**Background**

After a stroke or a hand injury, stiff and weak hands have to be moved many times a day. Therapists now do this by hand. Clinics want a tabletop hand and wrist rehabilitation exoskeleton: a powered unit for each hand, and a base that supplies both and holds one steady while a patient works in it. They order from a catalogue, and therapists set it up without a technician.

**Goals**

- Move each finger and the thumb separately, about the patient's own joints: at least 50° at the knuckles, and 60° at the fingers' middle joints. Open or close in under 4 s.
- Move the wrist at least 35° each way, end to end in under 8 s, with 2 N m anywhere in that range and never more than 5 N m.
- Move any finger or thumb against 20 N at its outermost strap.
- Let the therapist set the thumb's direction over 30°.
- Without power, the hand stays where it is. A control fault must not overextend a joint.

**Constraints**

- One adult hand size: knuckles 21.5 mm apart, 63 mm (little finger) to 76.5 mm (index) from the wrist; 42 mm from knuckle to middle joint, 39 mm on the little finger; fingers up to 20 mm thick; forearm up to 55 mm wide at the wrist and 62 mm wide 110 mm further up.
- A worn unit weighs under 1 kg, the set under 4 kg.
- The base and its plugs take at most 350 × 200 mm of table. A 10 N push down on a fingertip must not tip it.
- Supply: a medical adapter, 12 V, 60 W. A button stops all motors without software. IEC 60601-1 applies.
- Wiped with disinfectant between patients; padding comes off for washing or renewal.
- 150 sets a year, at a clinic price of about €6,000.
- The maker is a small precision workshop. It can pay for two simple moulds, and one fitter assembles with hand tools.

# The design

**What the hand asks of the drives**

The outer strap of a long finger sits 17 mm past the middle joint, so 59 mm from the knuckle. There, 20 N makes 20 × 0.059 = 1.18 N m at the knuckle and 20 × 0.017 = 0.34 N m at the middle joint. The thumb has one strap, 20 mm out, and needs 0.4 N m. The wrist needs 2 N m at both ends of its travel, where a crank is weakest.

**Turning about a joint that is full of finger**

The machine's axis must lie inside the patient's knuckle. Side hinges fail on room: 20 mm fingers at 21.5 mm pitch leave 1.5 mm between them. A glove with tendons fits, but a tendon about 12 mm from the joint would need 1.18 / 0.012 = 98 N, and would press that force through a sore joint.

I put the guide above the finger. A fixed rail has arc slots of 24.3 and 17.7 mm radius about the knuckle, and a slider runs in them on 4.5 mm bronze rollers. The slots end 0.3° beyond the 55° of travel, so they are also the hard stops. The middle joint gets a smaller arc slider about its own centre.

**One actuator for two finger joints**

A second actuator on each finger would add eight of the dearest bought parts to the set. Instead, a pin on the rail turns a rocker as the knuckle bends, and a 29 mm link (26.2 mm on the little finger) passes this on to the middle slider. It turns 66° for the knuckle's 55°. The price is that the two joints cannot be trained apart.

The bought actuator gives 80 N, and 100 N for a moment, over a 30 mm stroke. Its rod works on a 32.5 mm crank, whose lever is shortest, 25.3 mm, at full bend. If the rollers take a fifth, 80 × 0.0253 × 0.8 = 1.6 N m remains there. Because the rod moves both joints, 20 N at the outer strap asks for more than 1.18 N m. The worst point is about 20° of bend, where the middle joint turns 1.3 times as fast as the knuckle: 20 × (0.056 + 1.3 × 0.017) = 1.6 N m, against 80 × 0.0325 × 0.8 = 2.1. Full travel uses 29.6 mm. At 0.28 A the speed is 14.2 × (1 − 0.28 × 10 / 12) = 10.9 mm/s, so closing takes 2.7 s. The thumb uses the same actuator, with its current set for 50 N, and 65 N for a moment: 50 × 0.0253 × 0.8 = 1.0 N m.

**The wrist pulled from above**

A gearmotor on the wrist hinge would need no linkage, but one of 2 N m is some 60 mm long and would stick out sideways by that much. A linear actuator along the forearm stays within the width and shares the fingers' bus. It gives 120 N over 50 mm and pulls a fork on the hand plate. The lever is 31.3 mm near the middle, 23.7 mm at full flexion and 24.4 mm at full extension. The weakest point gives 120 × 0.0237 = 2.8 N m before friction, and a stall gives at most 120 × 0.0313 = 3.8 N m. The driver's current limit keeps it there and must not be raised.

Each side of the wrist has a hinge. One locates the hand; the other floats 1.4 mm each way and takes up the scatter of a bent plate and a printed shell. A 3 mm pin in an arc groove stops the wrist just past 40°.

**The frame on the hand**

A 2 mm stainless plate carries everything on the hand. The largest wrist moment, once it has spread across about 70 mm of plate, gives 6 × 3,760 / (70 × 2²) = 81 MPa; round the fork's screws it is higher, and still to be tested. It needs no coating to survive disinfectant. The rails hang below it, and an aluminium crossbar ties their tips together.

The rails are 7075-T6. Their cheeks are only 2.8 mm thick, with 2 mm of metal between the two slots. I estimate about 100 MPa there at rated torque, still to be tested. The middle sliders are also 7075; the other milled pieces are 6061.

The thumb module bolts to the plate's flange through an arm that swings 35° and is clamped by one M4 screw.

**A base that a hand cannot tip**

The docked hand overhangs the base. A stretched middle finger ends about 165 mm from the wrist, so a 10 N push there acts 125 mm ahead of the front feet, and a 0.5 kg hand adds a little: 1.25 + 0.11 = 1.4 N m. The unit's own weight lies roughly above the front feet. A plastic base of about 0.3 kg would resist with only some 0.4 N m. So the floor is a 6 mm steel plate. It weighs about 1.65 kg, with its centre 122 mm behind the front feet: 1.65 × 9.81 × 0.122 = 2.0 N m, or 2.3 with the plastic. For a straight wrist 4 mm would do; a bent one asks for 6. Two 11 mm pegs, 32 mm apart, drop into blind sockets, so nothing drips through onto the board.

**Where the tooling money goes**

There is money for two simple moulds. The base housing gets one: a two-plate mould without slides, which asks for draft on every wall and leaves the side holes to a drilling jig. The strap saddles get the other: 18 a set, 2,700 a year, die-cast, with the strap's slits formed where the two halves shut on each other.

The forearm shells differ left and right and would need a mould each, so they are printed in nylon powder with 2.5 mm walls; their seats are reamed afterwards. Rails, sliders and wrist links are milled, with corner radii to suit the cutters. Finger modules are the same for both hands, which doubles the batches. The plate is laser-cut and bent, and its locating holes are drilled in a jig after bending, because both hinges must line up. Rollers, their axles, wrist pins and pegs are turned.

Actuators, shoulder screws, hardened pins, connectors, feet and the stop button are bought.

**Leads, supply and stop**

The four finger leads, 1.3 mm each, lie in a 2.8 mm groove of the crossbar and side stay. With the thumb's lead they cross the wrist beside its axis in a 4 mm sleeve with slack, and end on a small board in a pod on the shell. One cable runs on to the base.

The current limits add up to 4 × 0.33 + 0.2 + 0.33 = 1.85 A a hand, so both hands draw 12 × 3.7 = 44 W at most. The latching button breaks the motor supply itself.

**Straps and padding**

Hand pad and forearm liner hold by hook-and-loop tape. Finger straps slip out of their saddles, and finger pads are self-adhesive and renewed. Palm straps hang in slotted plates by webbing tabs, each sewn shut round its plate's bar. The padded heel strap holds on its tabs by hook-and-loop and pulls off; the strap through the thumb's web is sewn to its tabs and comes off with its plates, which unscrew. Forearm straps are sewn round bars of the shell, so the wrist drive's reaction does not go through the liner.

**Building and servicing**

The fitter builds each finger module on the bench, greases its rollers, link and rocker, and screws it to the plate. The crossbar follows, then the thumb. Pegs, bracket and pod board go into the shell. The hand comes with both hinges made up, and is dowelled and screwed to the shell from outside. The wrist actuator, leads, pod cover, liner and forearm straps come last. Grease is renewed at each service; dry rollers would take too much of the actuator's force.

**Check against the brief**

- Finger travel: met, 55° and 66°, against 50° and 60° for each one moved separately. The thumb reaches 55° only with the index finger straight. In a fist it comes to lie on that finger, so while the finger is bent, the controller ends the thumb's stroke at 25°.
- Finger time: met, 2.7 s by calculation, against 4 s.
- Wrist: met for travel, time and 2 N m, 40° each way against 35°; 80° at 15°/s takes 5.3 s of the 8 allowed. Torque is 2.8 N m before friction at the worst end. It stays at 3.8 N m or less as long as the driver's current limit works; nothing mechanical backs that up, and a failed driver can pass 12 / 8 = 1.5 A instead of 0.33, so the 5 N m ceiling is missed under a driver fault. The wrist's drive needs a slip clutch between gearbox and screw that carries 100 N at the rod, still 100 × 0.0237 = 2.4 N m at the worst end, but gives way below 5 / 0.0313 = 160 N. It may lengthen the actuator by 4 mm at most, the stroke left over at full extension, and its setting is to be tested with the screw greased and dry.
- 20 N at a strap: met, 2.1 N m against 1.6 at the worst point; thumb 1.0 against 0.4. An outside push of 20 N at an outer strap puts 2.7 N m on the wrist, which may hold it but is not rated to move it.
- Thumb setting: met, 35° against 30°, with a hex key. Set-up without a technician is still to be tried with therapists.
- Holding without power: to be tested. It rests on friction in screw and gears; there is no brake. The screw's 2 mm lead on 4 mm asks for friction of about 0.2, which grease may undercut; if a joint creeps, its actuator needs a brake.
- Overextension: barred by the slots' ends and the wrist's stop pins, but that they withstand a failed driver isn't shown. It could press a wrist pin with 120 × 1.5 / 0.33 × 0.0244 / 0.0073 = 1,800 N; with the clutch, 160 × 0.0244 / 0.0073 = 535 N. Pins and slots must be worked out for such faults.
- Hand size: met. The joints sit at the brief's sizes, finger loops reach round 24 mm, and the lined shell is 59 mm wide at its front and 66 mm wide 110 mm behind the wrist, for an arm of 55 and 62. Only the little finger's rail adjusts, 2 mm each way, so other hands fit less well.
- Mass: about 850 g worn and 3.65 kg for the set by estimate; to be weighed.
- Table space: met, about 300 × 165 mm with plugs, of 350 × 200.
- Tipping: met by calculation. With the wrist straight it is 2.3 against 1.4 N m. With the wrist bent back 40°, the push lands about 115 mm outside the line of the feet on that side. The hand adds about 0.1 N m and the unit's own weight some 0.15: 1.15 + 0.1 + 0.15 = 1.4 N m. Floor and plastic weigh 1.65 + 0.3 = 1.95 kg and, with their centre about 96 mm inside that line, resist 1.95 × 9.81 × 0.096 = 1.8 N m; with a 4 mm floor it would be only 1.3. The middle feet stand close behind the front ones for this: 30 mm further back, the centre would lie only 74 mm inside the line.
- Supply: met, 44 W for the motors. Stop button: met.
- IEC 60601-1: to be tested.
- Disinfectant: to be tested on the ABS, aluminium and printed nylon, whose pores must be sealed.
- Washing: met for the hand pad, forearm liner, finger pads and heel strap. The heel strap's tabs are wiped in place: they come off only with the screws that also hold the wrist links, which is a job for service. The padded part laps each tab by 30 × 20 mm, which at 15 N a square centimetre holds 90 N. If this strap alone took the wrist's 5 N m, 35 mm ahead of the axis, each side would carry 5 / 0.035 / 2 = 71 N, or 74 N along its slope. The web strap comes off with one screw at each end. The sewn forearm webbing can only be wiped in place, and still needs a fastening that opens for washing.
- Price: not costed. Twelve actuators instead of twenty, shared finger modules and only two moulds serve it.
- Hand tools: missed for the plate's clinched nut and stud, which need a press; the plate must reach the fitter with them pressed in.

Two more weak spots remain. The finger actuators have only about 0.2 mm of stroke to spare at each end, so each module must be set up with care. Nothing in the model adjusts this yet; the actuator cap's screw needs slots in the rail and in the crossbar or thumb arm under it. No joint has its own position sensor; angles come from the actuators, and the risk analysis must show whether that is enough.

The model that follows still has a wrist drive without a clutch. That must change before we release it for clinics.

design.py (build123d, millimetres) builds the pieces and their assembly, and ends with product, the parts list, where each made piece names the folder of its shop programs. Part 1 of 3:

FILE: design.py
"""Hand and wrist rehabilitation exoskeleton: a left unit docked on the base, a right unit standing beside it."""
import functools
import math
from collections import defaultdict

from build123d import *


# A unit's frame: origin WRIST_Z off the wrist axis, x to the little finger, y to the fingertips, z out of the back of the hand.
# The right unit is described; the left one is its mirror image. A module's frame has its origin in the knuckle.
RIGHT, LEFT = 1, -1
HAND = {LEFT: "left", RIGHT: "right"}

# Actuators: origin in the rear eye, y along the rod
DIGIT = dict(name="Digit", case=33, width=15, up=7.5, down=8.2, tube=11, tube_out=29, stroke=30, motor=(12, 10, 20), can=(12, 14), screws=())
WRIST = dict(name="Wrist", case=48, width=18, up=8.5, down=9.5, tube=12, tube_out=46.5, stroke=50, motor=(15, 12, 30), can=(14, 21), screws=(11, 44))
EYE_OUT, EYE_R, EYE_W, EYE_HOLE = 4.5, 3.6, 5.6, 4.1
CASE_WALL, CASE_STEP, CASE_LID, SEAM = 1, (7.5, 2), 2, 0.3
ROD_D, WIPER_T = 8, 1
LEAD_D, LEAD, NUT_L, THRUST_W = 4, 2, 5, 2.5  # lead screw, nut and thrust bearing
CLEVIS = 6
SHOULDER_D, SHOULDER_THREAD, SHOULDER_HEAD, CAP_SHOULDER = 4, 3, (6, 2.4), 12  # every eye turns on the ground shoulder of a screw

# Digit module
REAR_EYE, CRANK = (78, 56), 32.5
STRAIGHT, KNUCKLE_BEND, CRANK_STRAIGHT = 5, 55, 126.5  # the straight finger rises 5 degrees from the hand plate
RAIL_W, WINDOW_W, WINDOW_Y, WINDOW_R, ROOT_Y = 16, 10.4, (-22, 71), 5.1, -16.8
ROOT_WINDOW_Y, ROOT_TOP = -17.3, 17.5  # behind and under these the root is solid
FOOT_W, FOOT_Z, FOOT_Y, FOOT_HOLES = 9, (10.5, 16), (-41, -31), (-26, -35.5)
ARC_OUT, ARC_IN, NOSE_Y = 29, 12, 24
TRACKS = ((24.3, 92), (17.7, 122))  # radius of each arc slot, and its roller's angle with the finger straight
ROLLER_D, TRACK_W, OVERRUN, ROLLER_L = 4.5, 4.6, 0.3, 3.2
AXLE_D, AXLE_PLAY, AXLE_L, AXLE_THREAD = 3, 0.04, 16.6, 6  # each pair of rollers shares an axle through the slider
SEAT_Z, SEAT_Y, CAP_Z, CAP_Y, CAP_SCREW_Y = 39, (72, 88), 43.5, (78.5, 89), 84.3
CAP_PITCH = 17
ANCHOR = (49, 32)  # the rail's pin that works the rocker
SLIDER_W, FORK_W, FORK_Y, BRIDGE_TOP = 10, 5, (5.5, 71), 13
# Knuckle to middle joint, knuckle to the near saddle's screw, and the coupling link's length
LONG, SHORT = (42, 14, 29), (39, 15, 26.2)
BLADE_R, BLADE_BAND, BLADE_X, BLADE_ROLLERS, BLADE_TRAVEL, BLADE_HEEL = 19.8, (12.5, 24.8), (-2.35, 0.75), (41, 70), 67, -19.3
BLADE_ROLLER_D, BLADE_FLANGE_D, BLADE_SLOT = 4, 4.8, 4.1
PIVOT, ROCKER_ARM, ROCKER_ANGLE, ROCKER_SLOT = (20, 26.1), 10, -165, (25, 34.6)
LINK_W, LINK_T, EAR_R = 4.4, 1.5, 15
PIN_D, PIN_TIGHT, RUNNING, BOND = 2, 0.02, 0.1, 0.05  # BOND: the gap for retaining compound round a stop pin
LINK_PIN_L, ROLLER_PIN_L = 4.5, 9.5
PIN_HEAD = (3.6, 0.6)  # the middle slider's two pins, which lie clear of the rail, have heads
SOLE_Z, SOLE_L, FAR_SOLE, THUMB_SOLE, SOLE_THREAD = 9.5, 6, 26, 11, 3.8  # the feet that carry the saddles
SADDLE_Y, SADDLE_HALF, SADDLE_LOW, SADDLE_BACK, SADDLE_SCREW_Z = (-4.5, 17), 11, 2.4, (13.5, -4.3), 7.5  # SADDLE_BACK: its radius and centre
CUP_R, CUP_Z, CUP_PAD_T, CUP_PAD_ARC, CUP_PAD_OVER = 13, -6.5, 2, 92, 1  # the pad lines the whole cup, and stands out past both its ends
CROWN_HALF, SIDE_BAR_X, SLIT = 3.5, 6, 1.2  # the loop runs under the crown and over two side bars
LOOP_AT, LOOP_R, LOOP_T, LOOP_W, LOOP_CORNER, LOOP_LEG = (9, -6), 9.5, 1, 10, 2.5, 8  # it laps 50 under the finger, and over 40 on a finger of 24
TAIL_Y, TAIL_TOP, TAIL_RISE, TAIL_SCREW_Y = (-28.3, -21.9), 15.7, 1.8, -25.1  # the thumb rail's solid tail

# Hand
KNUCKLE_Z, FINGER_X, FINGER_PITCH, FAN_FIRST, FAN_STEP = 2, -28.4, 21.5, 8, 6
FINGERS = (("index", 76.5, 29, LONG), ("middle", 75.5, 29, LONG), ("ring", 72.5, 29, LONG), ("little", 63, 35, SHORT))  # knuckle's y, bend as it stands, size
LITTLE_SHIFT = 2  # the little finger's rail is set along slots, so far each way
THUMB_BEND, PINCH, WRIST_BEND, WRIST_RANGE, WRIST_Z = 7, 25, {LEFT: 3, RIGHT: 5}, 40, -4
PLATE_T, PLATE_REAR, PLATE_HALF = 2, 25, 39
PLATE_Z = KNUCKLE_Z + FOOT_Z[1] + PLATE_T
BEND_R, FLANGE_ANGLE, SPLAY = 3, 70, 9
FLANGE_BEND_L = {-1: 47, 1: 18.5}  # thumb side, little finger's side
LINK_SCREWS, LINK_DOWELS = ((-17, 6.5), (-17, 16.5)), ((-17, 2), (-17, 21))  # down and along a flange
DOWEL_SLOT = (2.65, 2.05, 3.5)  # a hand link sits on its rear dowel by a hole, and on its front one by a slot: length, width, depth
STRAP_SLOT, WEB_SEATS = {-1: (-26.5, 27.5), 1: (-28.5, 27.5)}, {-1: (-5, 41.5), 1: (-12.5, 29)}
SWING_AT, SWING, SWING_RANGE, STOP_R, STOP_D = (-22, 37), {LEFT: 4, RIGHT: 16}, (-7, 28), 9, 3  # thumb swing
CLINCH = (5.4, 0.9, 7.9, 2)  # self-clinching nut M4, which needs 6.9 to any edge: shank and its length, body and its height
THUMB_AT, THUMB_PITCH = (-18, 20, -5), 5
ARM_X, LUG_T, LUG_R, LUG_END, WASHER_T = (10, 14), 6, 7, 12, 0.5
BAR_Z, BAR_W, BAR_SLANT = (36, 47), 13.5, 3
BAR_ARC = ((-58, 162), (-2, 165), (63, 146.5))
STAY_X, STAY_HOLES, STAY_HOLES_X, STAY_SCREW_Y, STAY_THREAD = (-18, -11), (-6.5, -13), -15.8, 81.5, 3.8
WAY_W, WAY_LIP, WAY_GATE = 2.8, 1, (-1, 10)  # the groove for the finger leads, and its gates beside each rail's middle
STAY_WAY = ((66, 38.4), (-0.3, 13.25), (-18, 13.25))
ARM_WAY, ARM_WAY_W, ARM_WAY_DEPTH = ((66, 34), (42, 25.7), (32, 25.6), (18, 27.5), (7, 28), (-2, 24.5), (-12, 19), (-15.5, 13), (-15.5, 5)), 2.4, 1.5  # the thumb lead's groove
FORK_X, FORK_PIN, FORK_TOP, FORK_PRONG, FORK_FRONT_Y, FORK_REAR_Y = -5.8, (4.5, 27), 31, 9.2, 50.5, 29.5
HINGE_R, HINGE_D, BUSH_D, THRUST_WASHER = 10.5, 6, 8, (6.3, 20, 0.8)
WRIST_FLOAT, JOURNAL_PLAY = 1.2, 0.1  # the hinge by the little finger locates the hand; the other floats so much further each way, and both can tilt 2 degrees
LIMIT_R, LIMIT_D, GROOVE_W, GROOVE_DEPTH, GROOVE_ARC = 7.3, 3, 3.4, 3.4, (141, 219)  # the wrist's hard stop, just past each end of its range
ARM_LINK_X, HAND_LINK_X, ARM_LINK_SEAT, ARM_LINK_W = (40.5, 46.5), (47.5, 54.5), (-34, -26), 19.6
BOSS_Y, BOSS_R, BOSS_X = 35.5, 12, 59
ARM_LINK_SCREWS, ARM_LINK_DOWELS, ARM_DOWEL_L, HAND_DOWEL_L = (-27.3, -34.7), (-21.5, -40.5), 10, 5
ARM_CAP = (-34, -27, 8, 3.5)  # the cap over these screws: its two centres, radius, height
PAD_T, PAD_HALF, PAD_R, STRAP_T = 3, 42, 16, 1.5
HANGER_T, HANGER_BEND, HANGER_LEAD, HANGER_SLOT, HANGER_LIP, HANGER_RIM = 1.5, 35, 4, (4.5, 7.5), 10.5, 3  # the slotted plates that the palm's straps hang in
TAB_T, PALM_R = 1, 9  # the webbing folded through each hanger; a strap's bend round the hand
CLIP_AT, CLIP_W, CLIP_T, CLIP_WASHER = (-8.5, 26), 8, 1, (3.2, 7, 0.5)  # the sleeve's clip, inside the flange on the thumb side
CLIP_REACH, CLIP_TURN = 7, 35  # from its stud to its eye; it is turned so that the sleeve leaves it downward, toward the wrist's axis
CLIP_STUD = (3, 8)
# The sleeve passes beside the wrist's axis, and bends on 14 or more over the whole range: its place, and its climb and inward veer toward the elbow
SLEEVE_WAY = (((-43.8, 27, 1.3), -16, -6), ((-35.8, 9.5, 0), 14, 50), ((-28.6, -3.5, 9), 52, 4))

# Forearm
SHELL_ROWS = ((-17, 35, 18), (-132, 39.5, 18.8))  # y, half width, crown
SHELL_END, SHELL_WALL, SHELL_IN, SHELL_IN_R, SHELL_MID, SHELL_BLEND = SHELL_ROWS[-1][0], 2.5, 15.5, 24, -14, 2.5
DECK_BLEND, POD_BLEND, POD_EDGE = 1.5, 1.4, 1.5
SHELL_HEM = ((SHELL_END - 0.01, -24.5, 13), (-34, -22.3, 20), (-10, -10.6))
CUFF_Y, CUFF_W, CUFF_SLOT_Z, CUFF_LAP, CUFF_LOW = (-47.5, -80), 20, (-17.5, -15), (-29, -36), -47
PEG_D, PEG_L, PEG_X, PEG_Y, PEG_Z, PEG_BOSS = 11, 18, 41.5, (-64, -96), -3.5, (11, 6.5, 11)
SPIGOT_D, SPIGOT_L, SPIGOT_TIGHT, PEG_SEAT_X, PEG_FLANGE = 8, 2, 0.05, 37, (12, 1.5)  # the spigot meets a flanged sleeve inside the wall, so that the screw clamps only metal
WRIST_EYE, DECK_Z, DECK_Y, BRACKET_HALF, BRACKET_SCREWS = (-125, 36), 20.5, -106, 15.2, (-109.8, -117.8)
BRACKET_T, WEB_R, RACK_Z, NOTCH_Z, HEEL_Z, CHANNEL_W = 3, 3, 28.5, 25.5, 31.5, 20.6
CROSS_PIN = (25, 5)  # lengths of shoulder and thread
POD_AT, POD_TILT, POD_HALF, POD_Y = (-32.5, 0, 21), 30, 12, (-65, -18.5)
POD_SEAT, POD_FLOOR, POD_SCREW = -3, -11, (8.5, -22)
POD_BOARD, POD_BOARD_MID, POD_BOARD_Y, POD_BOARD_Z = (19, 28, 1), -2, -42, -5  # POD_BOARD_MID: its middle, from its screw
LINER_Y, LINER_HEM = (-130, -15.5), -14.5
POD_PLUGS = [(4.9 * s, y) for s, y in ((1, 10.5), (1, -6), (-1, -11.5), (-1, -6), (-1, 10.5), (1, -11.5))]  # little finger to thumb, then the wrist
SUPPLY_PLUG_Y, WIRE_D, SUPPLY_D = -13, 1.3, 4
TIES, TIE_T, TIE_W = ((-22.9, -5.1), (-60.6, -7.2)), 1, 2.5  # y and z in the pod: a tie on the sleeved leads and one on the supply cable take the pull

# Base
BASE_Y, BASE_Z, BASE_WALL, BASE_EDGE, DISH_R, BASE_DRAFT = 6, 7, 3, 5, 420, 1.5
BASE_ROOT, BOSS_ROOT = BASE_WALL / 2, BASE_WALL / 4  # radii in the dock's inside corners, and at the root of the floor screws' bosses
BASE_PLAN = ((-55, 0), (-47, 42), (-8, 68), (90, 82), (175, 72), (212, 42), (224, 0))  # x, half width
BASE_TOP = ((-70, 44), (-35, 52), (10, 59.5), (100, 70), (235, 74))  # x, height in the middle
FLOOR_Z, FLOOR_T, INSERT_M4, PILLARS, BOSS_DEPTHS = 3, 6, (5.6, 8.1), (35, 35, 50, 50, 50, 50), (9.5, 9.5, 9.5, 9.5, 16, 16)
FLOOR_SCREWS, FEET = ((-24, 44), (70, 66), (190, 44)), ((-38, 28), (0, 57), (172, 58))
DOCK_X, DOCK_Y, DOCK_HALF, DOCK_BLEND, SOCKET_D, SOCKET_FLANGE = 46, (-116, -20), 25, 4, 14, 16
BUTTON_Z, BUTTON_D, BUTTON_L, BUTTON_WALL = 26, 16, 30, 3.7
PANEL_X, PANEL_Z, PANEL_PITCH, PLUG_L = 216, 28, 18, 26
MAIN_BOARD, MAIN_AT, MAIN_HOLES, STANDOFF_L = (90, 64, 1.6), 135, (40, 27), 8
MAIN_PLUGS_X, BUTTON_PLUG_X, PLUG_HIGH = 32, -36, 7
ANTENNA, ANTENNA_UP, RADIO_PLUG = (25, 10, 0.3), 24, (5, 25, 3.3)
DOCKED_Z, DOCKED_PITCH = 134.3, 7
STANDING_AT, STANDING_TURN = (112.5, -130), -55.7
SUPPLY_RUNS = {LEFT: (((156, 10, 117), (0.3, 0.2, -1)), ((185, 20, 84), (1, 0.2, -0.1)), ((232, 26, 77), (1, 0, -0.3)), ((262, 25, 44), (0, 0, -1))),
               RIGHT: (((160, -88, 2), (1, 0.1, 0)), ((225, -66, 2), (1, 0.5, 0)), ((264, -30, 14), (0.2, 1, 0.7)))}  # each unit's cable on its way to the base

DOWN, UP = (Align.CENTER, Align.CENTER, Align.MAX), (Align.CENTER, Align.CENTER, Align.MIN)


# ---------------------------------------------------------------- geometry

def polar(r, angle, about=(0, 0)):
    return about[0] + r * math.cos(math.radians(angle)), about[1] + r * math.sin(math.radians(angle))


def heading(a, b):
    return math.degrees(math.atan2(b[1] - a[1], b[0] - a[0]))


def outline(*corners):
    """A face through corners (u, v) or (u, v, radius)."""
    points, runs = [Vector(c[0], c[1]) for c in corners], []
    for k, corner in enumerate(corners):
        p, r = points[k], corner[2] if len(corner) > 2 else 0
        a, b = (points[k - 1] - p).normalized(), (points[(k + 1) % len(points)] - p).normalized()
        half = math.acos(max(-1, min(1, a.dot(b)))) / 2
        runs.append([p + a * (r / math.tan(half)), p + (a + b).normalized() * (r / math.sin(half) - r), p + b * (r / math.tan(half))] if r else [p])
    edges = []
    for run, after in zip(runs, runs[1:] + runs[:1]):
        if len(run) > 1:
            edges.append(Edge.make_three_point_arc(*run))
        if (after[0] - run[-1]).length > 1e-6:
            edges.append(Edge.make_line(run[-1], after[0]))
    face = Face(Wire(edges))
    return face if face.normal_at().Z > 0 else -face


def arc_slot(r, start, end, width):
    """A round-ended slot about the origin."""
    mid, h = (start + end) / 2, width / 2
    tips = [polar(h, a + turn, polar(r, a)) for a, turn in ((start, -90), (end, 90))]
    return Face(Wire([
        Edge.make_three_point_arc(*(polar(r + h, a) for a in (start, mid, end))),
        Edge.make_three_point_arc(polar(r + h, end), tips[1], polar(r - h, end)),
        Edge.make_three_point_arc(*(polar(r - h, a) for a in (end, mid, start))),
        Edge.make_three_point_arc(polar(r - h, start), tips[0], polar(r + h, start))]))


def bar(a, b, width):
    """A round-ended bar from centre a to centre b."""
    way, h = heading(a, b), width / 2
    return outline(*[(*polar(h * math.sqrt(2), way + turn, end), h) for end, turn in ((a, 135), (a, 225), (b, -45), (b, 45))])


def course(t, runs, start=0):
    """The section of a band that starts along x and lies above it, and the place of its other end. runs: flat, turn (positive: up) and inner radius."""
    marks, sides = [((start, t / 2), 0)], ([], [])
    beside = lambda mark, s: polar(s * t / 2, mark[1] + 90, mark[0])
    for flat, turn, r in runs:
        (at, way), lever = marks[-1], math.copysign(r + t / 2, turn)
        centre = polar(lever, way + 90, polar(flat, way, at))
        marks += [(polar(lever, way - 90 + k * turn / 2, centre), way + k * turn / 2) for k in range(3)]
        for s, edges in zip((-1, 1), sides):
            points = [beside(mark, s) for mark in marks[-4:]]
            edges += [Edge.make_line(*points[:2])] if flat else []
            edges += [Edge.make_three_point_arc(*points[1:])] if turn else []
    ends = [Edge.make_line(beside(mark, -1), beside(mark, 1)) for mark in (marks[0], marks[-1])]
    face, (x, z) = Face(Wire([ends[0], *sides[0], ends[1], *sides[1][::-1]])), beside(marks[-1], -1)
    return face if face.normal_at().Z > 0 else -face, Pos(x, 0, z) * Rot(0, -marks[-1][1], 0)


def side_plane(x):
    return Plane.YZ.offset(x)


def cross_plane(y):
    """Sketches in x and z; its normal points to the elbow."""
    return Plane.XZ.offset(-y)


def along(point, way):
    """A place whose z points that way."""
    return Location(Plane(point, z_dir=way))


def spot(place, *point):
    return (place * Pos(*point)).position


def way_of(place, *way):
    return spot(place, *way) - place.position


def mirrored(place):
    """The place of a symmetric piece in the other hand."""
    p, flip = Plane(place), lambda v: Vector(-v.X, v.Y, v.Z)
    return Location(Plane(flip(p.origin), -flip(p.x_dir), flip(p.z_dir)))


def handed(place, side):
    return place if side == RIGHT else mirrored(place)


def for_hand(part, side):
    return part if side == RIGHT else mirror(part, Plane.YZ)


def finger_frame(k):
    return Pos(FINGER_X + k * FINGER_PITCH, FINGERS[k][1], KNUCKLE_Z) * Rot(0, 0, FAN_FIRST - k * FAN_STEP)


def bend_frame(flank):
    """On the axis of a bend of the hand plate, at its rear edge; flank is -1 on the thumb side."""
    return Pos(flank * PLATE_HALF, PLATE_REAR, PLATE_Z - PLATE_T - BEND_R) * Rot(0, 0, -flank * SPLAY)


def flange_frame(flank):
    """On a flange's outer face, where it leaves the bend: z outward, y forward."""
    return bend_frame(flank) * Rot(0, flank * FLANGE_ANGLE, 0) * Pos(0, 0, BEND_R + PLATE_T)


def on_flange(flank, point, z=0):
    return flange_frame(flank) * Pos(-flank * point[0], point[1], z)


THUMB_IN_SWING = Pos(*THUMB_AT) * Rot(THUMB_PITCH, 0, 0)
LUG_FRAME = THUMB_IN_SWING.inverse()


def closed_length(act):
    return 2 * EYE_OUT + act["case"] + act["tube_out"] + WIPER_T


def stations(act):
    """Along an actuator: gearbox face, closed nut, housing's mouth, tube's mouth."""
    gearbox = EYE_OUT + CASE_WALL + act["motor"][2]
    return gearbox, gearbox + 1.5 + THRUST_W, EYE_OUT + act["case"], EYE_OUT + act["case"] + act["tube_out"]


def linkage(bend, size=LONG):
    """With the knuckle bent so far, in the slider's frame: the rocker's turn, its long arm's angle at rest, the link's two ends, the ear's angle."""
    phalanx, _, link = size
    anchor = lambda b: polar(math.hypot(*ANCHOR), heading((0, 0), ANCHOR) - STRAIGHT + b)
    turn = heading(PIVOT, anchor(bend)) - heading(PIVOT, anchor(0))
    tip, joint = polar(ROCKER_ARM, ROCKER_ANGLE + turn, PIVOT), (phalanx, 0)
    d = math.dist(tip, joint)
    angle = heading(joint, tip) - math.degrees(math.acos((d * d + EAR_R ** 2 - link ** 2) / (2 * d * EAR_R)))
    return turn, heading(PIVOT, anchor(0)), tip, polar(EAR_R, angle, joint), angle


EAR_ANGLE = linkage(0)[4]


# ---------------------------------------------------------------- digit module

BEAM = ((NOSE_Y, FOOT_Z[0], 4), (29, 23.5, 6), (54, 29.7, 40), (68.5, 35, 4), (SEAT_Y[0], SEAT_Z, 2.5), (SEAT_Y[1], SEAT_Z), (SEAT_Y[1], CAP_Z), (73.5, CAP_Z, 6), (53, 35.7, 30), (12, 25))


def rail_side(end, top, rise):
    """A rail seen from the side: the root, arcs about the knuckle, then the beam."""
    with BuildSketch() as side:
        Circle(ARC_OUT)
        add(outline((ROOT_Y, FOOT_Z[0]), (20, FOOT_Z[0]), (20, 30), (ROOT_Y, 30)), mode=Mode.INTERSECT)
        add(outline((10, 20), (10, FOOT_Z[0]), *BEAM))
        add(outline((ROOT_Y, FOOT_Z[0]), (ROOT_Y, top), (end, top, 1), (end, FOOT_Z[0] + rise, 1), *[(TAIL_Y[1], FOOT_Z[0])] * bool(rise)))
        fillet([v for v in side.vertices() if math.dist((v.X, v.Y), (ROOT_Y, top)) < 1e-4], 2.1)
        fillet([v for v in side.vertices() if v.Y > 24 and 5 < v.X < 18 and abs(math.hypot(v.X, v.Y) - ARC_OUT) < 1e-4], 10)
        Circle(ARC_IN, mode=Mode.SUBTRACT)
        for r, angle in TRACKS:
            add(arc_slot(r, angle - KNUCKLE_BEND - OVERRUN, angle + OVERRUN, TRACK_W), mode=Mode.SUBTRACT)
    return side.sketch


RAIL_WINDOWS = ((WINDOW_Y[0], ROOT_TOP), (ROOT_WINDOW_Y, FOOT_Z[0] - 0.2))  # rear end and floor of each cut


@functools.cache
def make_rail(thumb=False):
    """Two cheeks with arc slots about the wearer's knuckle; the slots' ends are the hard stops."""
    with BuildPart() as rail:
        with BuildSketch(Plane.YZ):
            add(rail_side(TAIL_Y[0], TAIL_TOP, TAIL_RISE) if thumb else rail_side(FOOT_Y[0], FOOT_Z[1], 0))
        extrude(amount=RAIL_W / 2, both=True)
        for rear, floor in RAIL_WINDOWS:
            with BuildSketch(Plane.XY.offset(floor)):
                with Locations((0, (rear + WINDOW_Y[1]) / 2)):
                    RectangleRounded(WINDOW_W, WINDOW_Y[1] - rear, WINDOW_R)
            extrude(amount=60, mode=Mode.SUBTRACT)
        for s in () if thumb else (-1, 1):
            with BuildSketch():
                add(outline((s * FOOT_W / 2, FOOT_Y[0]), (s * FOOT_W / 2, FOOT_Y[1]), (s * RAIL_W, FOOT_Y[1]), (s * RAIL_W, FOOT_Y[0])))
            extrude(amount=60, mode=Mode.SUBTRACT)
        with Locations((0, CAP_SCREW_Y, CAP_Z)):
            Hole(2.7 / 2, 10)
        if thumb:
            with Locations((0, TAIL_SCREW_Y, TAIL_TOP)):
                Hole(2.5 / 2, 6)
        else:
            with Locations(*[(0, y, FOOT_Z[1]) for y in FOOT_HOLES]):
                Hole(3 / 2, 6)
            with Locations(along((0, *ANCHOR), (1, 0, 0))):
                Cylinder(PIN_D / 2, RAIL_W, mode=Mode.SUBTRACT)
    return rail.part


CAP_FRAME = Pos(0, *REAR_EYE) * Rot(CAP_PITCH, 0, 0)
CAP_POCKET, CAP_THREAD = (11.2, 4.1), 5.2  # the pocket's height, and its floor beyond the eye


@functools.cache
def make_cap():
    """The hook that carries an actuator's rear eye; origin in the eye, y along the actuator."""
    seat = CAP_FRAME.inverse()
    foot = lambda y, z: tuple(spot(seat, 0, y, z))[1:]
    with BuildPart() as cap:
        with BuildSketch(Plane.YZ):
            add(outline(foot(CAP_Y[0], CAP_Z), foot(CAP_Y[1], CAP_Z), (5.6, 7.5, 2.5), (-3.9, 7.5, 1), (-3.9, -4, 1.5), (1.6, -4, 2.2), (0.4, -10.2, 2.2), foot(CAP_Y[0], CAP_Z + 1.3)))
        extrude(amount=RAIL_W / 2, both=True)
        with BuildSketch(cross_plane(CAP_POCKET[1])):
            RectangleRounded(CLEVIS, CAP_POCKET[0], 2.1)
        extrude(amount=12, mode=Mode.SUBTRACT)
        with Locations(along((RAIL_W / 2, 0, 0), (-1, 0, 0))):
            add(reamed(EYE_HOLE, CAP_SHOULDER + 0.2), mode=Mode.SUBTRACT)
            Cylinder(SHOULDER_THREAD / 2, RAIL_W, align=UP, mode=Mode.SUBTRACT)
        with Locations(seat * along((0, CAP_SCREW_Y, CAP_Z), (0, 0, 1))):
            add(tapped(2.5, CAP_THREAD), mode=Mode.SUBTRACT)
    return cap.part


PITCH = {2: 0.4, 2.5: 0.45, 3: 0.5, 4: 0.7}


def tapped(d, depth):
    """A blind tapped hole along +z, with the drill's run-out and point."""
    core, floor = (d - PITCH[d]) / 2, depth + 1.6 * PITCH[d]
    return Solid.revolve(Plane.XZ * outline((0, 0), (d / 2, 0), (d / 2, depth), (core, depth), (core, floor), (0, floor + core * math.tan(math.radians(20)))), 360, Axis.Z)


def reamed(d, depth):
    """A blind hole along +z, with the drill's point."""
    return Solid.revolve(Plane.XZ * outline((0, 0), (d / 2, 0), (d / 2, depth), (0, depth + d / 2 * math.tan(math.radians(20)))), 360, Axis.Z)


LUG = polar(CRANK, CRANK_STRAIGHT - STRAIGHT)
SLIDER_ROLLERS = [polar(r, angle - STRAIGHT) for r, angle in TRACKS]
LUG_CUT = (-28, -9, 23.2)  # the clevis: from y, to y, down to z
SLIDER_HEEL = ((2.5, 27.4, 4), (-4.5, 25.9, 2), (-9.5, 24.3, 3), (-14, 25.8), LUG, (-19.3, 24.7), (-11.9, 20.3, 3), (-10.8, 12.1, 3), (0, 14, 14))


def blade_pins(size):
    return [polar(BLADE_R, angle, (size[0], 0)) for angle in BLADE_ROLLERS]


def fork_cuts(size):
    """From y, to y, down to z; a bridge stays over the near saddle's foot."""
    return (*FORK_Y, BRIDGE_TOP), (size[1] + SOLE_L / 2 + 0.2, FORK_Y[1], SOLE_Z)


def slider_holes(slider, pins):
    with BuildPart() as cut:
        add(slider)
        with BuildSketch(Plane.YZ):
            with Locations(LUG):
                Circle(EYE_HOLE / 2)
            with Locations(*SLIDER_ROLLERS):
                Circle(AXLE_D / 2)
            for pin in pins:
                with Locations(pin):
                    Circle(PIN_D / 2)
        extrude(amount=SLIDER_W, both=True, mode=Mode.SUBTRACT)
        with BuildSketch(Plane.XY.offset(LUG_CUT[2])):
            with Locations((0, (LUG_CUT[0] + LUG_CUT[1]) / 2)):
                RectangleRounded(CLEVIS, LUG_CUT[1] - LUG_CUT[0], 2.1)
        extrude(amount=20, mode=Mode.SUBTRACT)
    return cut.part


@functools.cache
def make_knuckle_slider(size):
    """Runs in the rail's arcs; its fork carries the rocker and the middle slider. Drawn with the finger along y."""
    phalanx, near, _ = size
    sole, (pin_y, pin_z) = (near - SOLE_L / 2, near + SOLE_L / 2), blade_pins(size)[0]
    with BuildPart() as slider:
        with BuildSketch(Plane.YZ):
            add(outline(*SLIDER_HEEL, (7, 11.8, 10), (sole[0], 11.4), (sole[0], SOLE_Z), (sole[1], SOLE_Z), (sole[1], 12.6), (pin_y - 8, 12.6, 8), (pin_y, pin_z - 2.9, 8), (FORK_Y[1] + 2, 17, 2),
                        (FORK_Y[1] + 2, 24, 2), (31, 24, 8), (PIVOT[0], 30, 4), (10, 25.5, 8)))
            with Locations(LUG):
                Circle(3.8)
            for ends in (((phalanx - 15, 18.3), (phalanx, 18.3)), ((phalanx + 20.5, 19.5), (66.5, 19.5))):
                add(bar(*ends, 3.4), mode=Mode.SUBTRACT)
        extrude(amount=SLIDER_W / 2, both=True)
        for y0, y1, floor in fork_cuts(size):
            with BuildSketch(Plane.XY.offset(floor)):
                with Locations((0, (y0 + y1) / 2)):
                    RectangleRounded(FORK_W, y1 - y0, 2.1)
            extrude(amount=35, mode=Mode.SUBTRACT)
        with Locations((0, near, BRIDGE_TOP)):
            Hole(2 / 2, 5)
    return slider_holes(slider.part, [PIVOT, *blade_pins(size)])


@functools.cache
def make_thumb_slider():
    rear, front = THUMB_SOLE - SOLE_L / 2, THUMB_SOLE + SOLE_L / 2
    with BuildPart() as slider:
        with BuildSketch(Plane.YZ):
            add(outline(*SLIDER_HEEL, (rear, 12.2), (rear, SOLE_Z), (front, SOLE_Z), (front, 17, 3), (8, 24, 10)))
            with Locations(LUG):
                Circle(3.8)
        extrude(amount=SLIDER_W / 2, both=True)
        with Locations((0, THUMB_SOLE, SOLE_Z)):
            add(tapped(2, SOLE_THREAD), mode=Mode.SUBTRACT)
    return slider_holes(slider.part, [])


@functools.cache
def make_middle_slider():
    """An arc blade about the middle joint, with the foot for the outer saddle."""
    (inner, outer), near, far = BLADE_BAND, FAR_SOLE - SOLE_L / 2, FAR_SOLE + SOLE_L / 2
    foot = ((near, SOLE_Z), (far, SOLE_Z), (far, 15, 1), (near + 1, 15, 1), (near, 12.6))
    with BuildPart() as slider:
        with BuildSketch(side_plane(BLADE_X[0])):
            Circle(outer)
            add(outline((BLADE_HEEL, SOLE_Z, 1), (far, SOLE_Z), (far, 30), (BLADE_HEEL, 30)), mode=Mode.INTERSECT)
            add(outline(*foot))
            add(outline((15, SOLE_Z), (near, SOLE_Z), (far - 1, 15), polar(outer - 0.1, 65)))
            Circle(inner, mode=Mode.SUBTRACT)
            add(arc_slot(BLADE_R, BLADE_ROLLERS[0] - 0.6, BLADE_ROLLERS[1] + BLADE_TRAVEL, BLADE_SLOT), mode=Mode.SUBTRACT)
            with Locations(polar(EAR_R, EAR_ANGLE)):
                Circle(PIN_D / 2, mode=Mode.SUBTRACT)
        extrude(amount=BLADE_X[1] - BLADE_X[0])
        with BuildSketch(side_plane(BLADE_X[1])):
            add(outline(*foot))
        extrude(amount=-BLADE_X[0] - BLADE_X[1])
        with Locations((0, FAR_SOLE, SOLE_Z)):
            add(tapped(2, SOLE_THREAD), mode=Mode.SUBTRACT)
    return slider.part


@functools.cache
def make_rocker():
    """Its long arm rides on the rail's pin."""
    way = linkage(0)[1]
    tip, slot = polar(ROCKER_ARM, ROCKER_ANGLE), [polar(r, way) for r in ROCKER_SLOT]
    with BuildPart() as rocker:
        with BuildSketch(side_plane(BLADE_X[0])):
            Circle(3.3)
            add(bar((0, 0), tip, LINK_W))
            add(outline((0, 2.6), (0, -2.2), (15, 0.1, 30), polar(2.3, way - 90, slot[0]), polar(2.3, way + 90, slot[0]), (15, 3.9, 30)))
            add(bar(*slot, 4.6))
            add(bar(*slot, PIN_D + RUNNING), mode=Mode.SUBTRACT)
            Circle(BLADE_SLOT / 2, mode=Mode.SUBTRACT)
            with Locations(tip):
                Circle(PIN_D / 2, mode=Mode.SUBTRACT)
        extrude(amount=BLADE_X[1] - BLADE_X[0])
    return rocker.part


@functools.cache
def make_link(size):
    with BuildPart() as link:
        with BuildSketch():
            add(bar((0, 0), (size[2], 0), LINK_W))
            with Locations((0, 0), (size[2], 0)):
                Circle((PIN_D + RUNNING) / 2, mode=Mode.SUBTRACT)
        extrude(amount=LINK_T)
    return link.part


def turned(*profile):
    """A round piece from its half section (radius, z)."""
    with BuildPart() as piece:
        with BuildSketch(Plane.XZ):
            add(outline(*profile))
        revolve(axis=Axis.Z)
    return piece.part


def sleeve(bore, d, length):
    return (bore / 2, 0), (d / 2, 0), (d / 2, length), (bore / 2, length)


# Half sections of the turned pieces, from the parted end to the faced one
ROLLER = sleeve(AXLE_D, ROLLER_D, ROLLER_L)
AXLE = sleeve(0, AXLE_D - AXLE_PLAY, AXLE_L)
FLANGED_ROLLER = (*sleeve(PIN_D + RUNNING, BLADE_FLANGE_D, LINK_T + 0.1)[:3], (BLADE_ROLLER_D / 2, LINK_T + 0.1), *sleeve(PIN_D + RUNNING, BLADE_ROLLER_D, FORK_W - 0.2)[2:])
ARM_LINK_T, COVER_D, COVER_T, COVER_RECESS, BUSH_L = ARM_LINK_X[1] - ARM_LINK_X[0], 13, 1.5, 2.9, 4
BUSH = ((3.05, 0), (BUSH_D / 2 + 0.025, 0), (BUSH_D / 2 + 0.025, BUSH_L - 0.3), (BUSH_D / 2 - 0.275, BUSH_L), (3.05, BUSH_L))
HINGE_COVER = ((1.6, 0), (COVER_D / 2, 0), (COVER_D / 2, COVER_T - 0.4), (COVER_D / 2 - 0.4, COVER_T), (1.6, COVER_T))
COVER_WASHER = sleeve(THRUST_WASHER[0], COVER_D, WRIST_FLOAT)
SPIGOT_R, PEG_THREAD, PEG_SLEEVE_BORE, PEG_SLEEVE_L = (SPIGOT_D + SPIGOT_TIGHT) / 2, 11, 4.3, PEG_FLANGE[1] + PEG_X - SPIGOT_L - PEG_SEAT_X
PEG = ((0, 0), (PEG_D / 2 - 0.83, 0), (PEG_D / 2 - 0.03, 0.8), (PEG_D / 2 - 0.03, PEG_L), (SPIGOT_R, PEG_L), (SPIGOT_R, PEG_L + SPIGOT_L - 0.3),
       (SPIGOT_R - 0.3, PEG_L + SPIGOT_L), (0, PEG_L + SPIGOT_L))
PEG_SLEEVE = (*sleeve(PEG_SLEEVE_BORE, *PEG_FLANGE)[:3], (SPIGOT_R, PEG_FLANGE[1]), (SPIGOT_R, PEG_SLEEVE_L - 0.3), (SPIGOT_R - 0.3, PEG_SLEEVE_L), (PEG_SLEEVE_BORE / 2, PEG_SLEEVE_L))
SOCKET_L, SOCKET_DEPTH, SOCKET_COLLAR, SOCKET_BORE, SOCKET_TIGHT = PEG_L + 5, PEG_L + 1, DOCK_X - PEG_X, PEG_D + 0.3, 0.06
SOCKET = ((0, 0), (SOCKET_FLANGE / 2, 0), (SOCKET_FLANGE / 2, SOCKET_COLLAR), ((SOCKET_D + SOCKET_TIGHT) / 2, SOCKET_COLLAR),
          ((SOCKET_D + SOCKET_TIGHT) / 2, SOCKET_L - 0.5), ((SOCKET_D + SOCKET_TIGHT) / 2 - 0.5, SOCKET_L), (0, SOCKET_L))


def link_seat(flank):
    """How far a forearm link's inner face lies from the middle; flank is -1 on the thumb side, where the hinge floats."""
    return ARM_LINK_X[0] - WRIST_FLOAT * (flank < 0)


def hinge_pin_length(flank):
    return HAND_LINK_X[1] - COVER_T - link_seat(flank)


def hinge_pin(flank):
    seat, journal, length = HINGE_D / 2 + 0.015, (HINGE_D - JOURNAL_PLAY) / 2, hinge_pin_length(flank)
    return (1.5, 0), (4.5, 0), (4.5, 1.2), (seat, 1.2), (seat, ARM_LINK_T), (journal, ARM_LINK_T + 0.2), (journal, length - 0.3), (journal - 0.3, length), (1.5, length)


def make_roller():
    return turned(*ROLLER)


def make_axle():
    """The rollers' screws seat on its ends, and carry none of their load.."""
    with BuildPart() as axle:
        add(turned(*AXLE))
        with Locations(Location(), along((0, 0, AXLE_L), (0, 0, -1))):
            add(tapped(2, AXLE_THREAD), mode=Mode.SUBTRACT)
    return axle.part


def make_flanged_roller():
    return turned(*FLANGED_ROLLER)


def make_bush():
    return turned(*BUSH)


def make_thrust_washer():
    """Between the two wrist links; the stop pin keeps it from turning."""
    bore, d, t = THRUST_WASHER
    with BuildPart() as washer:
        with BuildSketch():
            Circle(d / 2)
            Circle(bore / 2, mode=Mode.SUBTRACT)
            with Locations((-LIMIT_R, 0)):
                Circle((LIMIT_D + 0.3) / 2, mode=Mode.SUBTRACT)
        extrude(amount=t)
    return washer.part


def make_hinge_pin(flank):
    return turned(*hinge_pin(flank))


def make_hinge_cover():
    return turned(*HINGE_COVER)


def make_cover_washer():
    """Under the cover of the hinge that locates the hand.."""
    return turned(*COVER_WASHER)


def make_socket():
    """Blind, so that nothing drips into the base."""
    with BuildPart() as socket:
        add(turned(*SOCKET))
        add(reamed(SOCKET_BORE, SOCKET_DEPTH), mode=Mode.SUBTRACT)
    return socket.part


def make_peg_sleeve():
    with BuildPart() as top_hat:
        add(turned(*PEG_SLEEVE))
        with Locations(along((0, 0, 0), (0, 0, -1))):
            CounterSinkHole(PEG_SLEEVE_BORE / 2, SUNK_HEADS[4] / 2, PEG_SLEEVE_L, 90)
    return top_hat.part


def make_peg():
    with BuildPart() as peg:
        add(turned(*PEG))
        with Locations(along((0, 0, PEG_L + SPIGOT_L), (0, 0, -1))):
            add(tapped(4, PEG_THREAD), mode=Mode.SUBTRACT)
    return peg.part


LOOP_TOP = CUP_Z + CUP_R


def loop_way(under):
    """Where the loop runs: under the saddle's crown, or over its two side bars."""
    y, h, roof = LOOP_AT[0], LOOP_W / 2 + 0.25, LOOP_TOP + SLIT
    with BuildPart() as way:
        if under:
            with BuildSketch(Plane.XY.offset(roof)):
                with Locations((0, y)):
                    Rectangle(2 * SIDE_BAR_X, 2 * h)
            extrude(amount=-roof, taper=-2)
        for s in () if under else (-1, 1):
            with BuildSketch(cross_plane(y)):
                add(outline(*[(s * x, *rest) for x, *rest in ((CROWN_HALF, roof), (SIDE_BAR_X, roof), (SIDE_BAR_X + 0.04, LOOP_TOP), (LOOP_R - 0.05, LOOP_TOP, LOOP_CORNER),
                                                              (LOOP_R, SADDLE_LOW), (15, SADDLE_LOW), (15, 12), (CROWN_HALF - 0.3, 12))]))
            extrude(amount=LOOP_W, both=True)
        if not under:
            with BuildSketch(Plane.YZ):
                add(outline((y - h, SADDLE_LOW), (y + h, SADDLE_LOW), (y + h + 0.35, 12), (y - h - 0.35, 12)))
            extrude(amount=15, both=True, mode=Mode.INTERSECT)
    return way.part


def saddle_screw_hole():
    top = SADDLE_SCREW_Z
    return turned((0, top - 4), (2.5, top - 4), (2.25, top), (1.3, top + 0.95), (1.25, SOLE_Z), (0, SOLE_Z))


def make_saddle():
    """Die-cast; origin under its screw, on the finger's line. A lip behind the slider's foot keeps it from turning."""
    (rear, front), (back_r, back_z) = SADDLE_Y, SADDLE_BACK
    with BuildPart() as saddle:
        with BuildSketch(cross_plane(front)):
            with Locations((0, back_z)):
                Circle(back_r)
        extrude(amount=front - rear)
        with BuildSketch(Plane.XY.offset(SADDLE_LOW)):
            with Locations((0, (rear + front) / 2)):
                RectangleRounded(2 * SADDLE_HALF, front - rear, 1.5)
        extrude(amount=10, taper=2, mode=Mode.INTERSECT)
        with BuildSketch(Plane.XY.offset(SOLE_Z - 2.2)):
            with Locations((0, -0.5)):
                Rectangle(8, SOLE_L + 1.5)
        extrude(amount=3.2, taper=3)
        with Locations((0, 1, SOLE_Z)):
            Box(9, SOLE_L + 2.2, 2, align=UP, mode=Mode.SUBTRACT)
        for cut in (Pos(0, 0, CUP_Z) * rod_along_y(2 * CUP_R, rear - 1, front + 1), loop_way(True), loop_way(False), saddle_screw_hole()):
            add(cut, mode=Mode.SUBTRACT)
    return saddle.part


FINGER_PAD = dict(t=CUP_PAD_T, width=SADDLE_Y[1] - SADDLE_Y[0] + 2 * CUP_PAD_OVER, runs=((0, CUP_PAD_ARC, CUP_R - CUP_PAD_T),))
# From its inner end: under the finger, through the saddle, and under the finger again. The lap holds 15 N a square centimetre, 60 N or more against 25 from the thumb.
LOOP_SIDE, LOOP_LAYER = LOOP_TOP - LOOP_CORNER - LOOP_AT[1], LOOP_T + 0.05
FINGER_LOOP = dict(t=LOOP_T, width=LOOP_W, runs=((LOOP_LEG, 180, LOOP_R), (LOOP_SIDE, 90, LOOP_CORNER), (2 * (LOOP_R - LOOP_CORNER) + LOOP_LAYER, 90, LOOP_CORNER),
                                                 (LOOP_SIDE, 180, LOOP_R + LOOP_LAYER), (LOOP_SIDE, 0, 0)))


def band_tail(band):
    """A flat end that veers off in the band's own plane."""
    (veer, length), h = band["tail"], band["width"] / 2
    knees = [(4 - y * math.tan(math.radians(veer / 2)), y) for y in (-h, h)]
    return outline((0, -h), knees[0], polar(length, veer, knees[0]), polar(length, veer, knees[1]), knees[1], (0, h))


def make_band(band):
    """A strap or loop; origin on the underside of its first flat, x along it."""
    section, end = course(band["t"], band["runs"])
    with BuildPart() as strap:
        with BuildSketch(Plane.XZ):
            add(section)
        extrude(amount=band["width"] / 2, both=True)
        if "tail" in band:
            with BuildSketch(Plane(end)):
                add(band_tail(band))
            extrude(amount=band["t"])
    return strap.part


def groove(points, width):
    """A round-ended groove through points."""
    with BuildSketch() as way:
        for ends in zip(points, points[1:]):
            add(bar(*ends, width))
    return way.sketch


ARM_TAB, HEEL_TOP = (78, 89.5, 35), TAIL_TOP + 3  # the tab under the rail's tip: from, to, underside; the heel lies on the rail's tail


@functools.cache
def make_thumb_arm(side):
    """Carries the thumb's rail at both ends, and swings on the hand plate's flange; in the thumb module's frame."""
    lug = lambda y, z: tuple(spot(LUG_FRAME, 0, y, z))[1:]
    root = (lug(-LUG_R, WASHER_T), lug(LUG_R, WASHER_T))
    tab = ((ARM_TAB[0], SEAT_Z), (ARM_TAB[0], ARM_TAB[2]), (ARM_TAB[1], ARM_TAB[2], 2), (ARM_TAB[1], SEAT_Z))
    heel = ((TAIL_Y[1], TAIL_TOP), (TAIL_Y[1], HEEL_TOP), (TAIL_Y[0], HEEL_TOP), (TAIL_Y[0], TAIL_TOP))
    with BuildPart() as arm:
        with BuildSketch(side_plane(ARM_X[0])):
            add(outline(root[0], root[1], (-8, 16.5, 12), (9, 25, 24), (42, 22.5, 50), (76, ARM_TAB[2], 6), tab[2], (ARM_TAB[1], 42.5, 2), (80, 41.5, 10), (42, 28.8, 44),
                        (6, 31.8, 32), (-16, 21.5, 30), *heel[2:]))
        extrude(amount=ARM_X[1] - ARM_X[0])
        with BuildSketch(side_plane(ARM_X[0])):
            add(outline(*tab))
            add(outline(*heel))
        extrude(amount=-ARM_X[0] - RAIL_W / 2)
        with BuildSketch(side_plane(ARM_X[0])):
            add(outline(root[0], lug(0, WASHER_T), (lug(0, WASHER_T)[0], HEEL_TOP), *heel[2:]))
        extrude(amount=RAIL_W / 2 - ARM_X[0])
        with BuildSketch(side_plane(ARM_X[0])):
            add(groove(ARM_WAY, ARM_WAY_W))
        extrude(amount=ARM_WAY_DEPTH, mode=Mode.SUBTRACT)
        with BuildSketch(Plane(LUG_FRAME * Pos(0, 0, WASHER_T))):
            add(outline((THUMB_AT[0] + ARM_X[1], -LUG_R), (LUG_END, -LUG_R), (LUG_END, LUG_R), (THUMB_AT[0] + ARM_X[1], LUG_R)))
        extrude(amount=LUG_T)
        with Locations(LUG_FRAME):
            Cylinder(4.1 / 2, 8, align=UP, mode=Mode.SUBTRACT)
            with Locations((STOP_R, 0)):
                Cylinder((STOP_D + BOND) / 2, 8, align=UP, mode=Mode.SUBTRACT)
        with Locations((0, TAIL_SCREW_Y, HEEL_TOP)):
            Hole(2.7 / 2, 4)
        with Locations(along((0, CAP_SCREW_Y, ARM_TAB[2]), (0, 0, -1))):
            CounterSinkHole(2.7 / 2, 5.6 / 2, 5, 90)
    return for_hand(arm.part, side)


# ---------------------------------------------------------------- hand

INDEX = finger_frame(0)
STAY_MID = sum(STAY_X) / 2
PLATE_SCREWS = [spot(finger_frame(k), 0, y, 0) for k in range(3) for y in FOOT_HOLES]
STAY_SCREWS = [spot(INDEX, STAY_HOLES_X, y, 0) for y in STAY_HOLES]
FORK_SCREWS = [(FORK_X + s * FORK_PRONG, FORK_FRONT_Y) for s in (-1, 1)]
FORK_REAR_SCREW = (-2.5, FORK_REAR_Y)
BEND_ENDS = {flank: tuple(spot(bend_frame(flank), 0, length, 0))[:2] for flank, length in FLANGE_BEND_L.items()}
PLATE_TOP = ((-PLATE_HALF, PLATE_REAR), (23.5, PLATE_REAR, 1), (25.5, 21, 3), (34.5, 21, 3), (36.5, PLATE_REAR, 1), (PLATE_HALF, PLATE_REAR), BEND_ENDS[1], (24, 46.3, 8),
             (8, 53, 8), (-3, 56.5, 20), (-34.5, 56.5, 2.5), (-37.5, 72.5, 2.5), BEND_ENDS[-1])
# Flanges: down from the bend, along it
FLANGES = {-1: ((0, 0), (-30.5, -1.5, 5), (-30.5, 39.5, 6), (-22, FLANGE_BEND_L[-1], 8), (0, FLANGE_BEND_L[-1])),
           1: ((0, 0), (-33.5, -1.5, 5), (-33.5, 33, 4), (-2, 34, 3), (-2, FLANGE_BEND_L[1], 1), (0, FLANGE_BEND_L[1]))}


def little_slot(y):
    """The two ends of a slot for a screw of the little finger's rail."""
    return [tuple(spot(finger_frame(3), 0, y + s * LITTLE_SHIFT, 0))[:2] for s in (-1, 1)]


def flange_face(flank):
    """A flange in its own frame, with its slots."""
    turn = lambda u, v, *r: (-flank * u, v, *r)
    with BuildSketch() as flange:
        add(outline(*[turn(*c) for c in FLANGES[flank]]))
        with Locations(turn(*STRAP_SLOT[flank])):
            RectangleRounded(3.5, 6, 0.8, mode=Mode.SUBTRACT)
        with Locations(*[turn(*p) for p in LINK_SCREWS]):
            Circle(3.2 / 2, mode=Mode.SUBTRACT)
        if flank < 0:
            with Locations(SWING_AT):
                add(arc_slot(STOP_R, SWING_RANGE[0] + 0.6, SWING_RANGE[1] - 0.6, STOP_D + 0.2), mode=Mode.SUBTRACT)
    return flange.sketch

def flange_holes(flank):
    """Made in a jig after bending, so that the dowels put both wrist hinges in line: place and size."""
    return [*[(p, PIN_D) for p in LINK_DOWELS], (WEB_SEATS[flank], 3.2)] + [(SWING_AT, CLINCH[0]), (CLIP_AT, CLIP_STUD[0])] * (flank < 0)


def plate_face():
    with BuildSketch() as top:
        add(outline(*PLATE_TOP))
        with Locations(*[(p.X, p.Y) for p in PLATE_SCREWS], FORK_REAR_SCREW):
            Circle(3.2 / 2, mode=Mode.SUBTRACT)
        for y in FOOT_HOLES:
            add(bar(*little_slot(y), 3.2), mode=Mode.SUBTRACT)
    return top.sketch


@functools.cache
def make_hand_plate(side):
    with BuildPart() as plate:
        with BuildSketch(Plane.XY.offset(PLATE_Z)):
            add(plate_face())
            with Locations(*[(p.X, p.Y) for p in STAY_SCREWS]):
                Circle(2.2 / 2, mode=Mode.SUBTRACT)
            with Locations(*FORK_SCREWS):
                Circle(2 / 2, mode=Mode.SUBTRACT)
        extrude(amount=-PLATE_T)
        for flank, length in FLANGE_BEND_L.items():
            frame = bend_frame(flank)
            with BuildSketch(Plane(frame * Location(Plane.YZ))):
                add(outline((0, BEND_R), (length, BEND_R), (length, BEND_R + PLATE_T), (0, BEND_R + PLATE_T)))
            revolve(axis=Axis(frame.position, way_of(frame, 0, flank, 0)), revolution_arc=FLANGE_ANGLE)
            with BuildSketch(Plane(flange_frame(flank))):
                add(flange_face(flank))
            extrude(amount=-PLATE_T)
            for point, d in flange_holes(flank):
                with Locations(on_flange(flank, point)):
                    Hole(d / 2, PLATE_T)
    return for_hand(plate.part, side)


BAR_SCREWS = [spot(finger_frame(k), 0, CAP_SCREW_Y, 0) for k in range(4)] + [spot(INDEX, STAY_MID, STAY_SCREW_Y, 0)]
BAR_CENTRE, BAR_R = tuple(Edge.make_three_point_arc(*BAR_ARC).arc_center)[:2], Edge.make_three_point_arc(*BAR_ARC).radius
BAR_SLOT, WAY_R = (5.1, 1.5), BAR_R - BAR_W + WAY_LIP + WAY_W / 2  # BAR_SLOT: width and depth for the little finger's screw head


def on_way(k, aside):
    """In the crossbar's groove, so far to the thumb's side of finger k: x to the little finger, y outward."""
    angle = heading(BAR_CENTRE, tuple(BAR_SCREWS[k])) + math.degrees(aside / WAY_R)
    return Pos(*polar(WAY_R, angle, BAR_CENTRE)) * Rot(0, 0, angle - 90)


def bar_way():
    """The groove under the crossbar, with a gate in its lip under each rail."""
    start, end = (heading(BAR_CENTRE, tuple(on_way(*at).position)) for at in ((3, 4.5), (0, WAY_GATE[1] - WAY_W / 2)))
    with BuildSketch() as way:
        add(Pos(*BAR_CENTRE) * arc_slot(WAY_R, start, end, WAY_W))
        with Locations(*[on_way(k, sum(WAY_GATE) / 2) * Pos(0, -2.5) for k in range(4)]):
            RectangleRounded(WAY_GATE[1] - WAY_GATE[0], 5, 1.2)
    return way.sketch


@functools.cache
def make_crossbar(side):
    """An arch with a sloped outer edge, notched for the four rails and the stay."""
    r = BAR_R
    with BuildPart() as crossbar:
        with BuildSketch(Plane((*BAR_CENTRE, 0), (1, 0, 0), (0, -1, 0))):
            add(outline((r - BAR_W, BAR_Z[0]), (r, BAR_Z[0]), (r, BAR_Z[0] + 4), (r - BAR_SLANT, BAR_Z[1]), (r - BAR_W, BAR_Z[1])))
        revolve(axis=Axis((*BAR_CENTRE, 0), (0, 0, 1)), revolution_arc=180)
        ends = [tuple(spot(frame, x, y, 0))[:2] for frame, x, y in ((INDEX, STAY_X[0], 60), (finger_frame(3), 12.5, 60), (finger_frame(3), 12.5, 110), (INDEX, STAY_X[0], 110))]
        with BuildSketch():
            add(outline(*ends))
        extrude(amount=60, mode=Mode.INTERSECT)
        with Locations(*[finger_frame(k) * Pos(0, 82, SEAT_Z) for k in range(4)]):
            Box(RAIL_W + 0.2, 30, 10, align=UP, mode=Mode.SUBTRACT)
        with Locations(INDEX * Pos(STAY_MID - 1, 82, SEAT_Z)):
            Box(STAY_X[1] - STAY_X[0] + 2.2, 30, 10, align=UP, mode=Mode.SUBTRACT)
        with Locations(*[along((p.X, p.Y, BAR_Z[0]), (0, 0, -1)) for k, p in enumerate(BAR_SCREWS) if k != 3]):
            CounterSinkHole(2.7 / 2, 5.6 / 2, 6, 90)
        for shape, depth in ((bar(*little_slot(CAP_SCREW_Y), 2.7), 6), (bar(*little_slot(CAP_SCREW_Y), BAR_SLOT[0]), BAR_SLOT[1]), (bar_way(), WAY_W)):
            with BuildSketch(Plane.XY.offset(BAR_Z[0])):
                add(shape)
            extrude(amount=depth, mode=Mode.SUBTRACT)
    return for_hand(crossbar.part, side)


@functools.cache
def make_stay(side):
    """Ties the crossbar's end to the hand plate, and carries the finger leads; in the index module's frame."""
    top = BAR_Z[1] - KNUCKLE_Z
    with BuildPart() as stay:
        with BuildSketch(side_plane(STAY_X[0])):
            add(outline((-16.5, FOOT_Z[0], 1), (2, FOOT_Z[0], 10), (SEAT_Y[0] - 2, 36.4, 4), (SEAT_Y[0], SEAT_Z, 2.1), (88.5, SEAT_Z), (86, top, 0.5), (74, top, 8), (-2.5, FOOT_Z[1], 2.1), (-16.5, FOOT_Z[1])))
        extrude(amount=STAY_X[1] - STAY_X[0])
        with BuildSketch(side_plane(STAY_X[1])):
            add(groove(STAY_WAY, WAY_W))
        extrude(amount=-WAY_W, mode=Mode.SUBTRACT)
        with Locations(*[(STAY_HOLES_X, y, FOOT_Z[1]) for y in STAY_HOLES]):
            Hole(2 / 2, 6)
        with Locations((STAY_MID, STAY_SCREW_Y, SEAT_Z)):
            add(tapped(2.5, STAY_THREAD), mode=Mode.SUBTRACT)
    return for_hand(stay.part, side)


FORK_FOOT_Z, FORK_EAR, FORK_THREAD = PLATE_Z + 2, 6, 7.3


@functools.cache
def make_fork(side):
    """Takes the wrist rod's pull into the hand plate; its prongs pass the middle finger's screws."""
    y, z = FORK_PIN
    left, right, front = FORK_X - FORK_PRONG, FORK_X + FORK_PRONG, FORK_FRONT_Y + 3.5
    with BuildPart() as fork:
        with BuildSketch(Plane.YZ):
            add(outline((y - 3.9, z - 3.9, 3.9), (16, z - 3.9, 6), (PLATE_REAR - 1, PLATE_Z), (front, PLATE_Z), (front, FORK_FOOT_Z), (45.5, FORK_FOOT_Z, 3.1), (43, FORK_TOP - 2.8, 2),
                        (34, FORK_TOP - 0.1, 20), (y - 3.9, z + 3.9, 3.9)))
        extrude(amount=20, both=True)
        with BuildSketch():
            add(outline((-FORK_EAR, y - 7), (FORK_EAR, y - 7), (FORK_EAR, 12.5, 3), (2.6, 18, 5), (1.4, 28, 12), (right + 2.8, 40, 8), (right + 2.8, front, 2), (right - 2.8, front, 2),
                        (right - 2.8, 42), (FORK_X + 4.5, 40.5), (FORK_X + 4.5, 35.5, 3), (FORK_X - 4.5, 35.5, 3), (FORK_X - 4.5, 40.5), (left + 2.8, 42), (left + 2.8, front, 2),
                        (left - 2.8, front, 2), (left - 2.8, 39, 8), (-5.8, 28, 12), (-4.6, 18, 5), (-FORK_EAR, 12.5, 3)))
            with Locations((0, y - 0.3)):
                RectangleRounded(CLEVIS, 12, 2.1, mode=Mode.SUBTRACT)
            with Locations((0, y - 6)):
                Rectangle(CLEVIS, 6, mode=Mode.SUBTRACT)
        extrude(amount=40, mode=Mode.INTERSECT)
        with Locations(along((0, y, z), (1, 0, 0))):
            Cylinder(EYE_HOLE / 2, 20, mode=Mode.SUBTRACT)
        with Locations(*[(*p, FORK_FOOT_Z) for p in FORK_SCREWS]):
            Hole(2.2 / 2, 3)
        with Locations((*FORK_REAR_SCREW, PLATE_Z)):
            add(tapped(3, FORK_THREAD), mode=Mode.SUBTRACT)
    return for_hand(fork.part, side)


LINK_EDGE, LINK_NECK, DOWEL_SEAT, SEAT_THREAD, COVER_SEAT, PIN_SEAT, SEAT_FROM = 1.5, 7.5, 3.8, 5.3, COVER_D + 0.4, (9.2, 1.2), -3.5


def link_side(far_y, far_r):
    """A wrist link from the side: the hinge's boss, a waist, and a second boss."""
    s = math.copysign(1, far_y)
    with BuildSketch() as shape:
        Circle(HINGE_R)
        with Locations((far_y, 0)):
            Circle(far_r)
        add(outline((0, -LINK_NECK), (far_y, -LINK_NECK), (far_y, LINK_NECK), (0, LINK_NECK)))
        fillet([v for v in shape.vertices() if abs(abs(v.Y) - LINK_NECK) < 1e-4 and 0 < s * v.X < s * far_y], 8)
    return shape.sketch
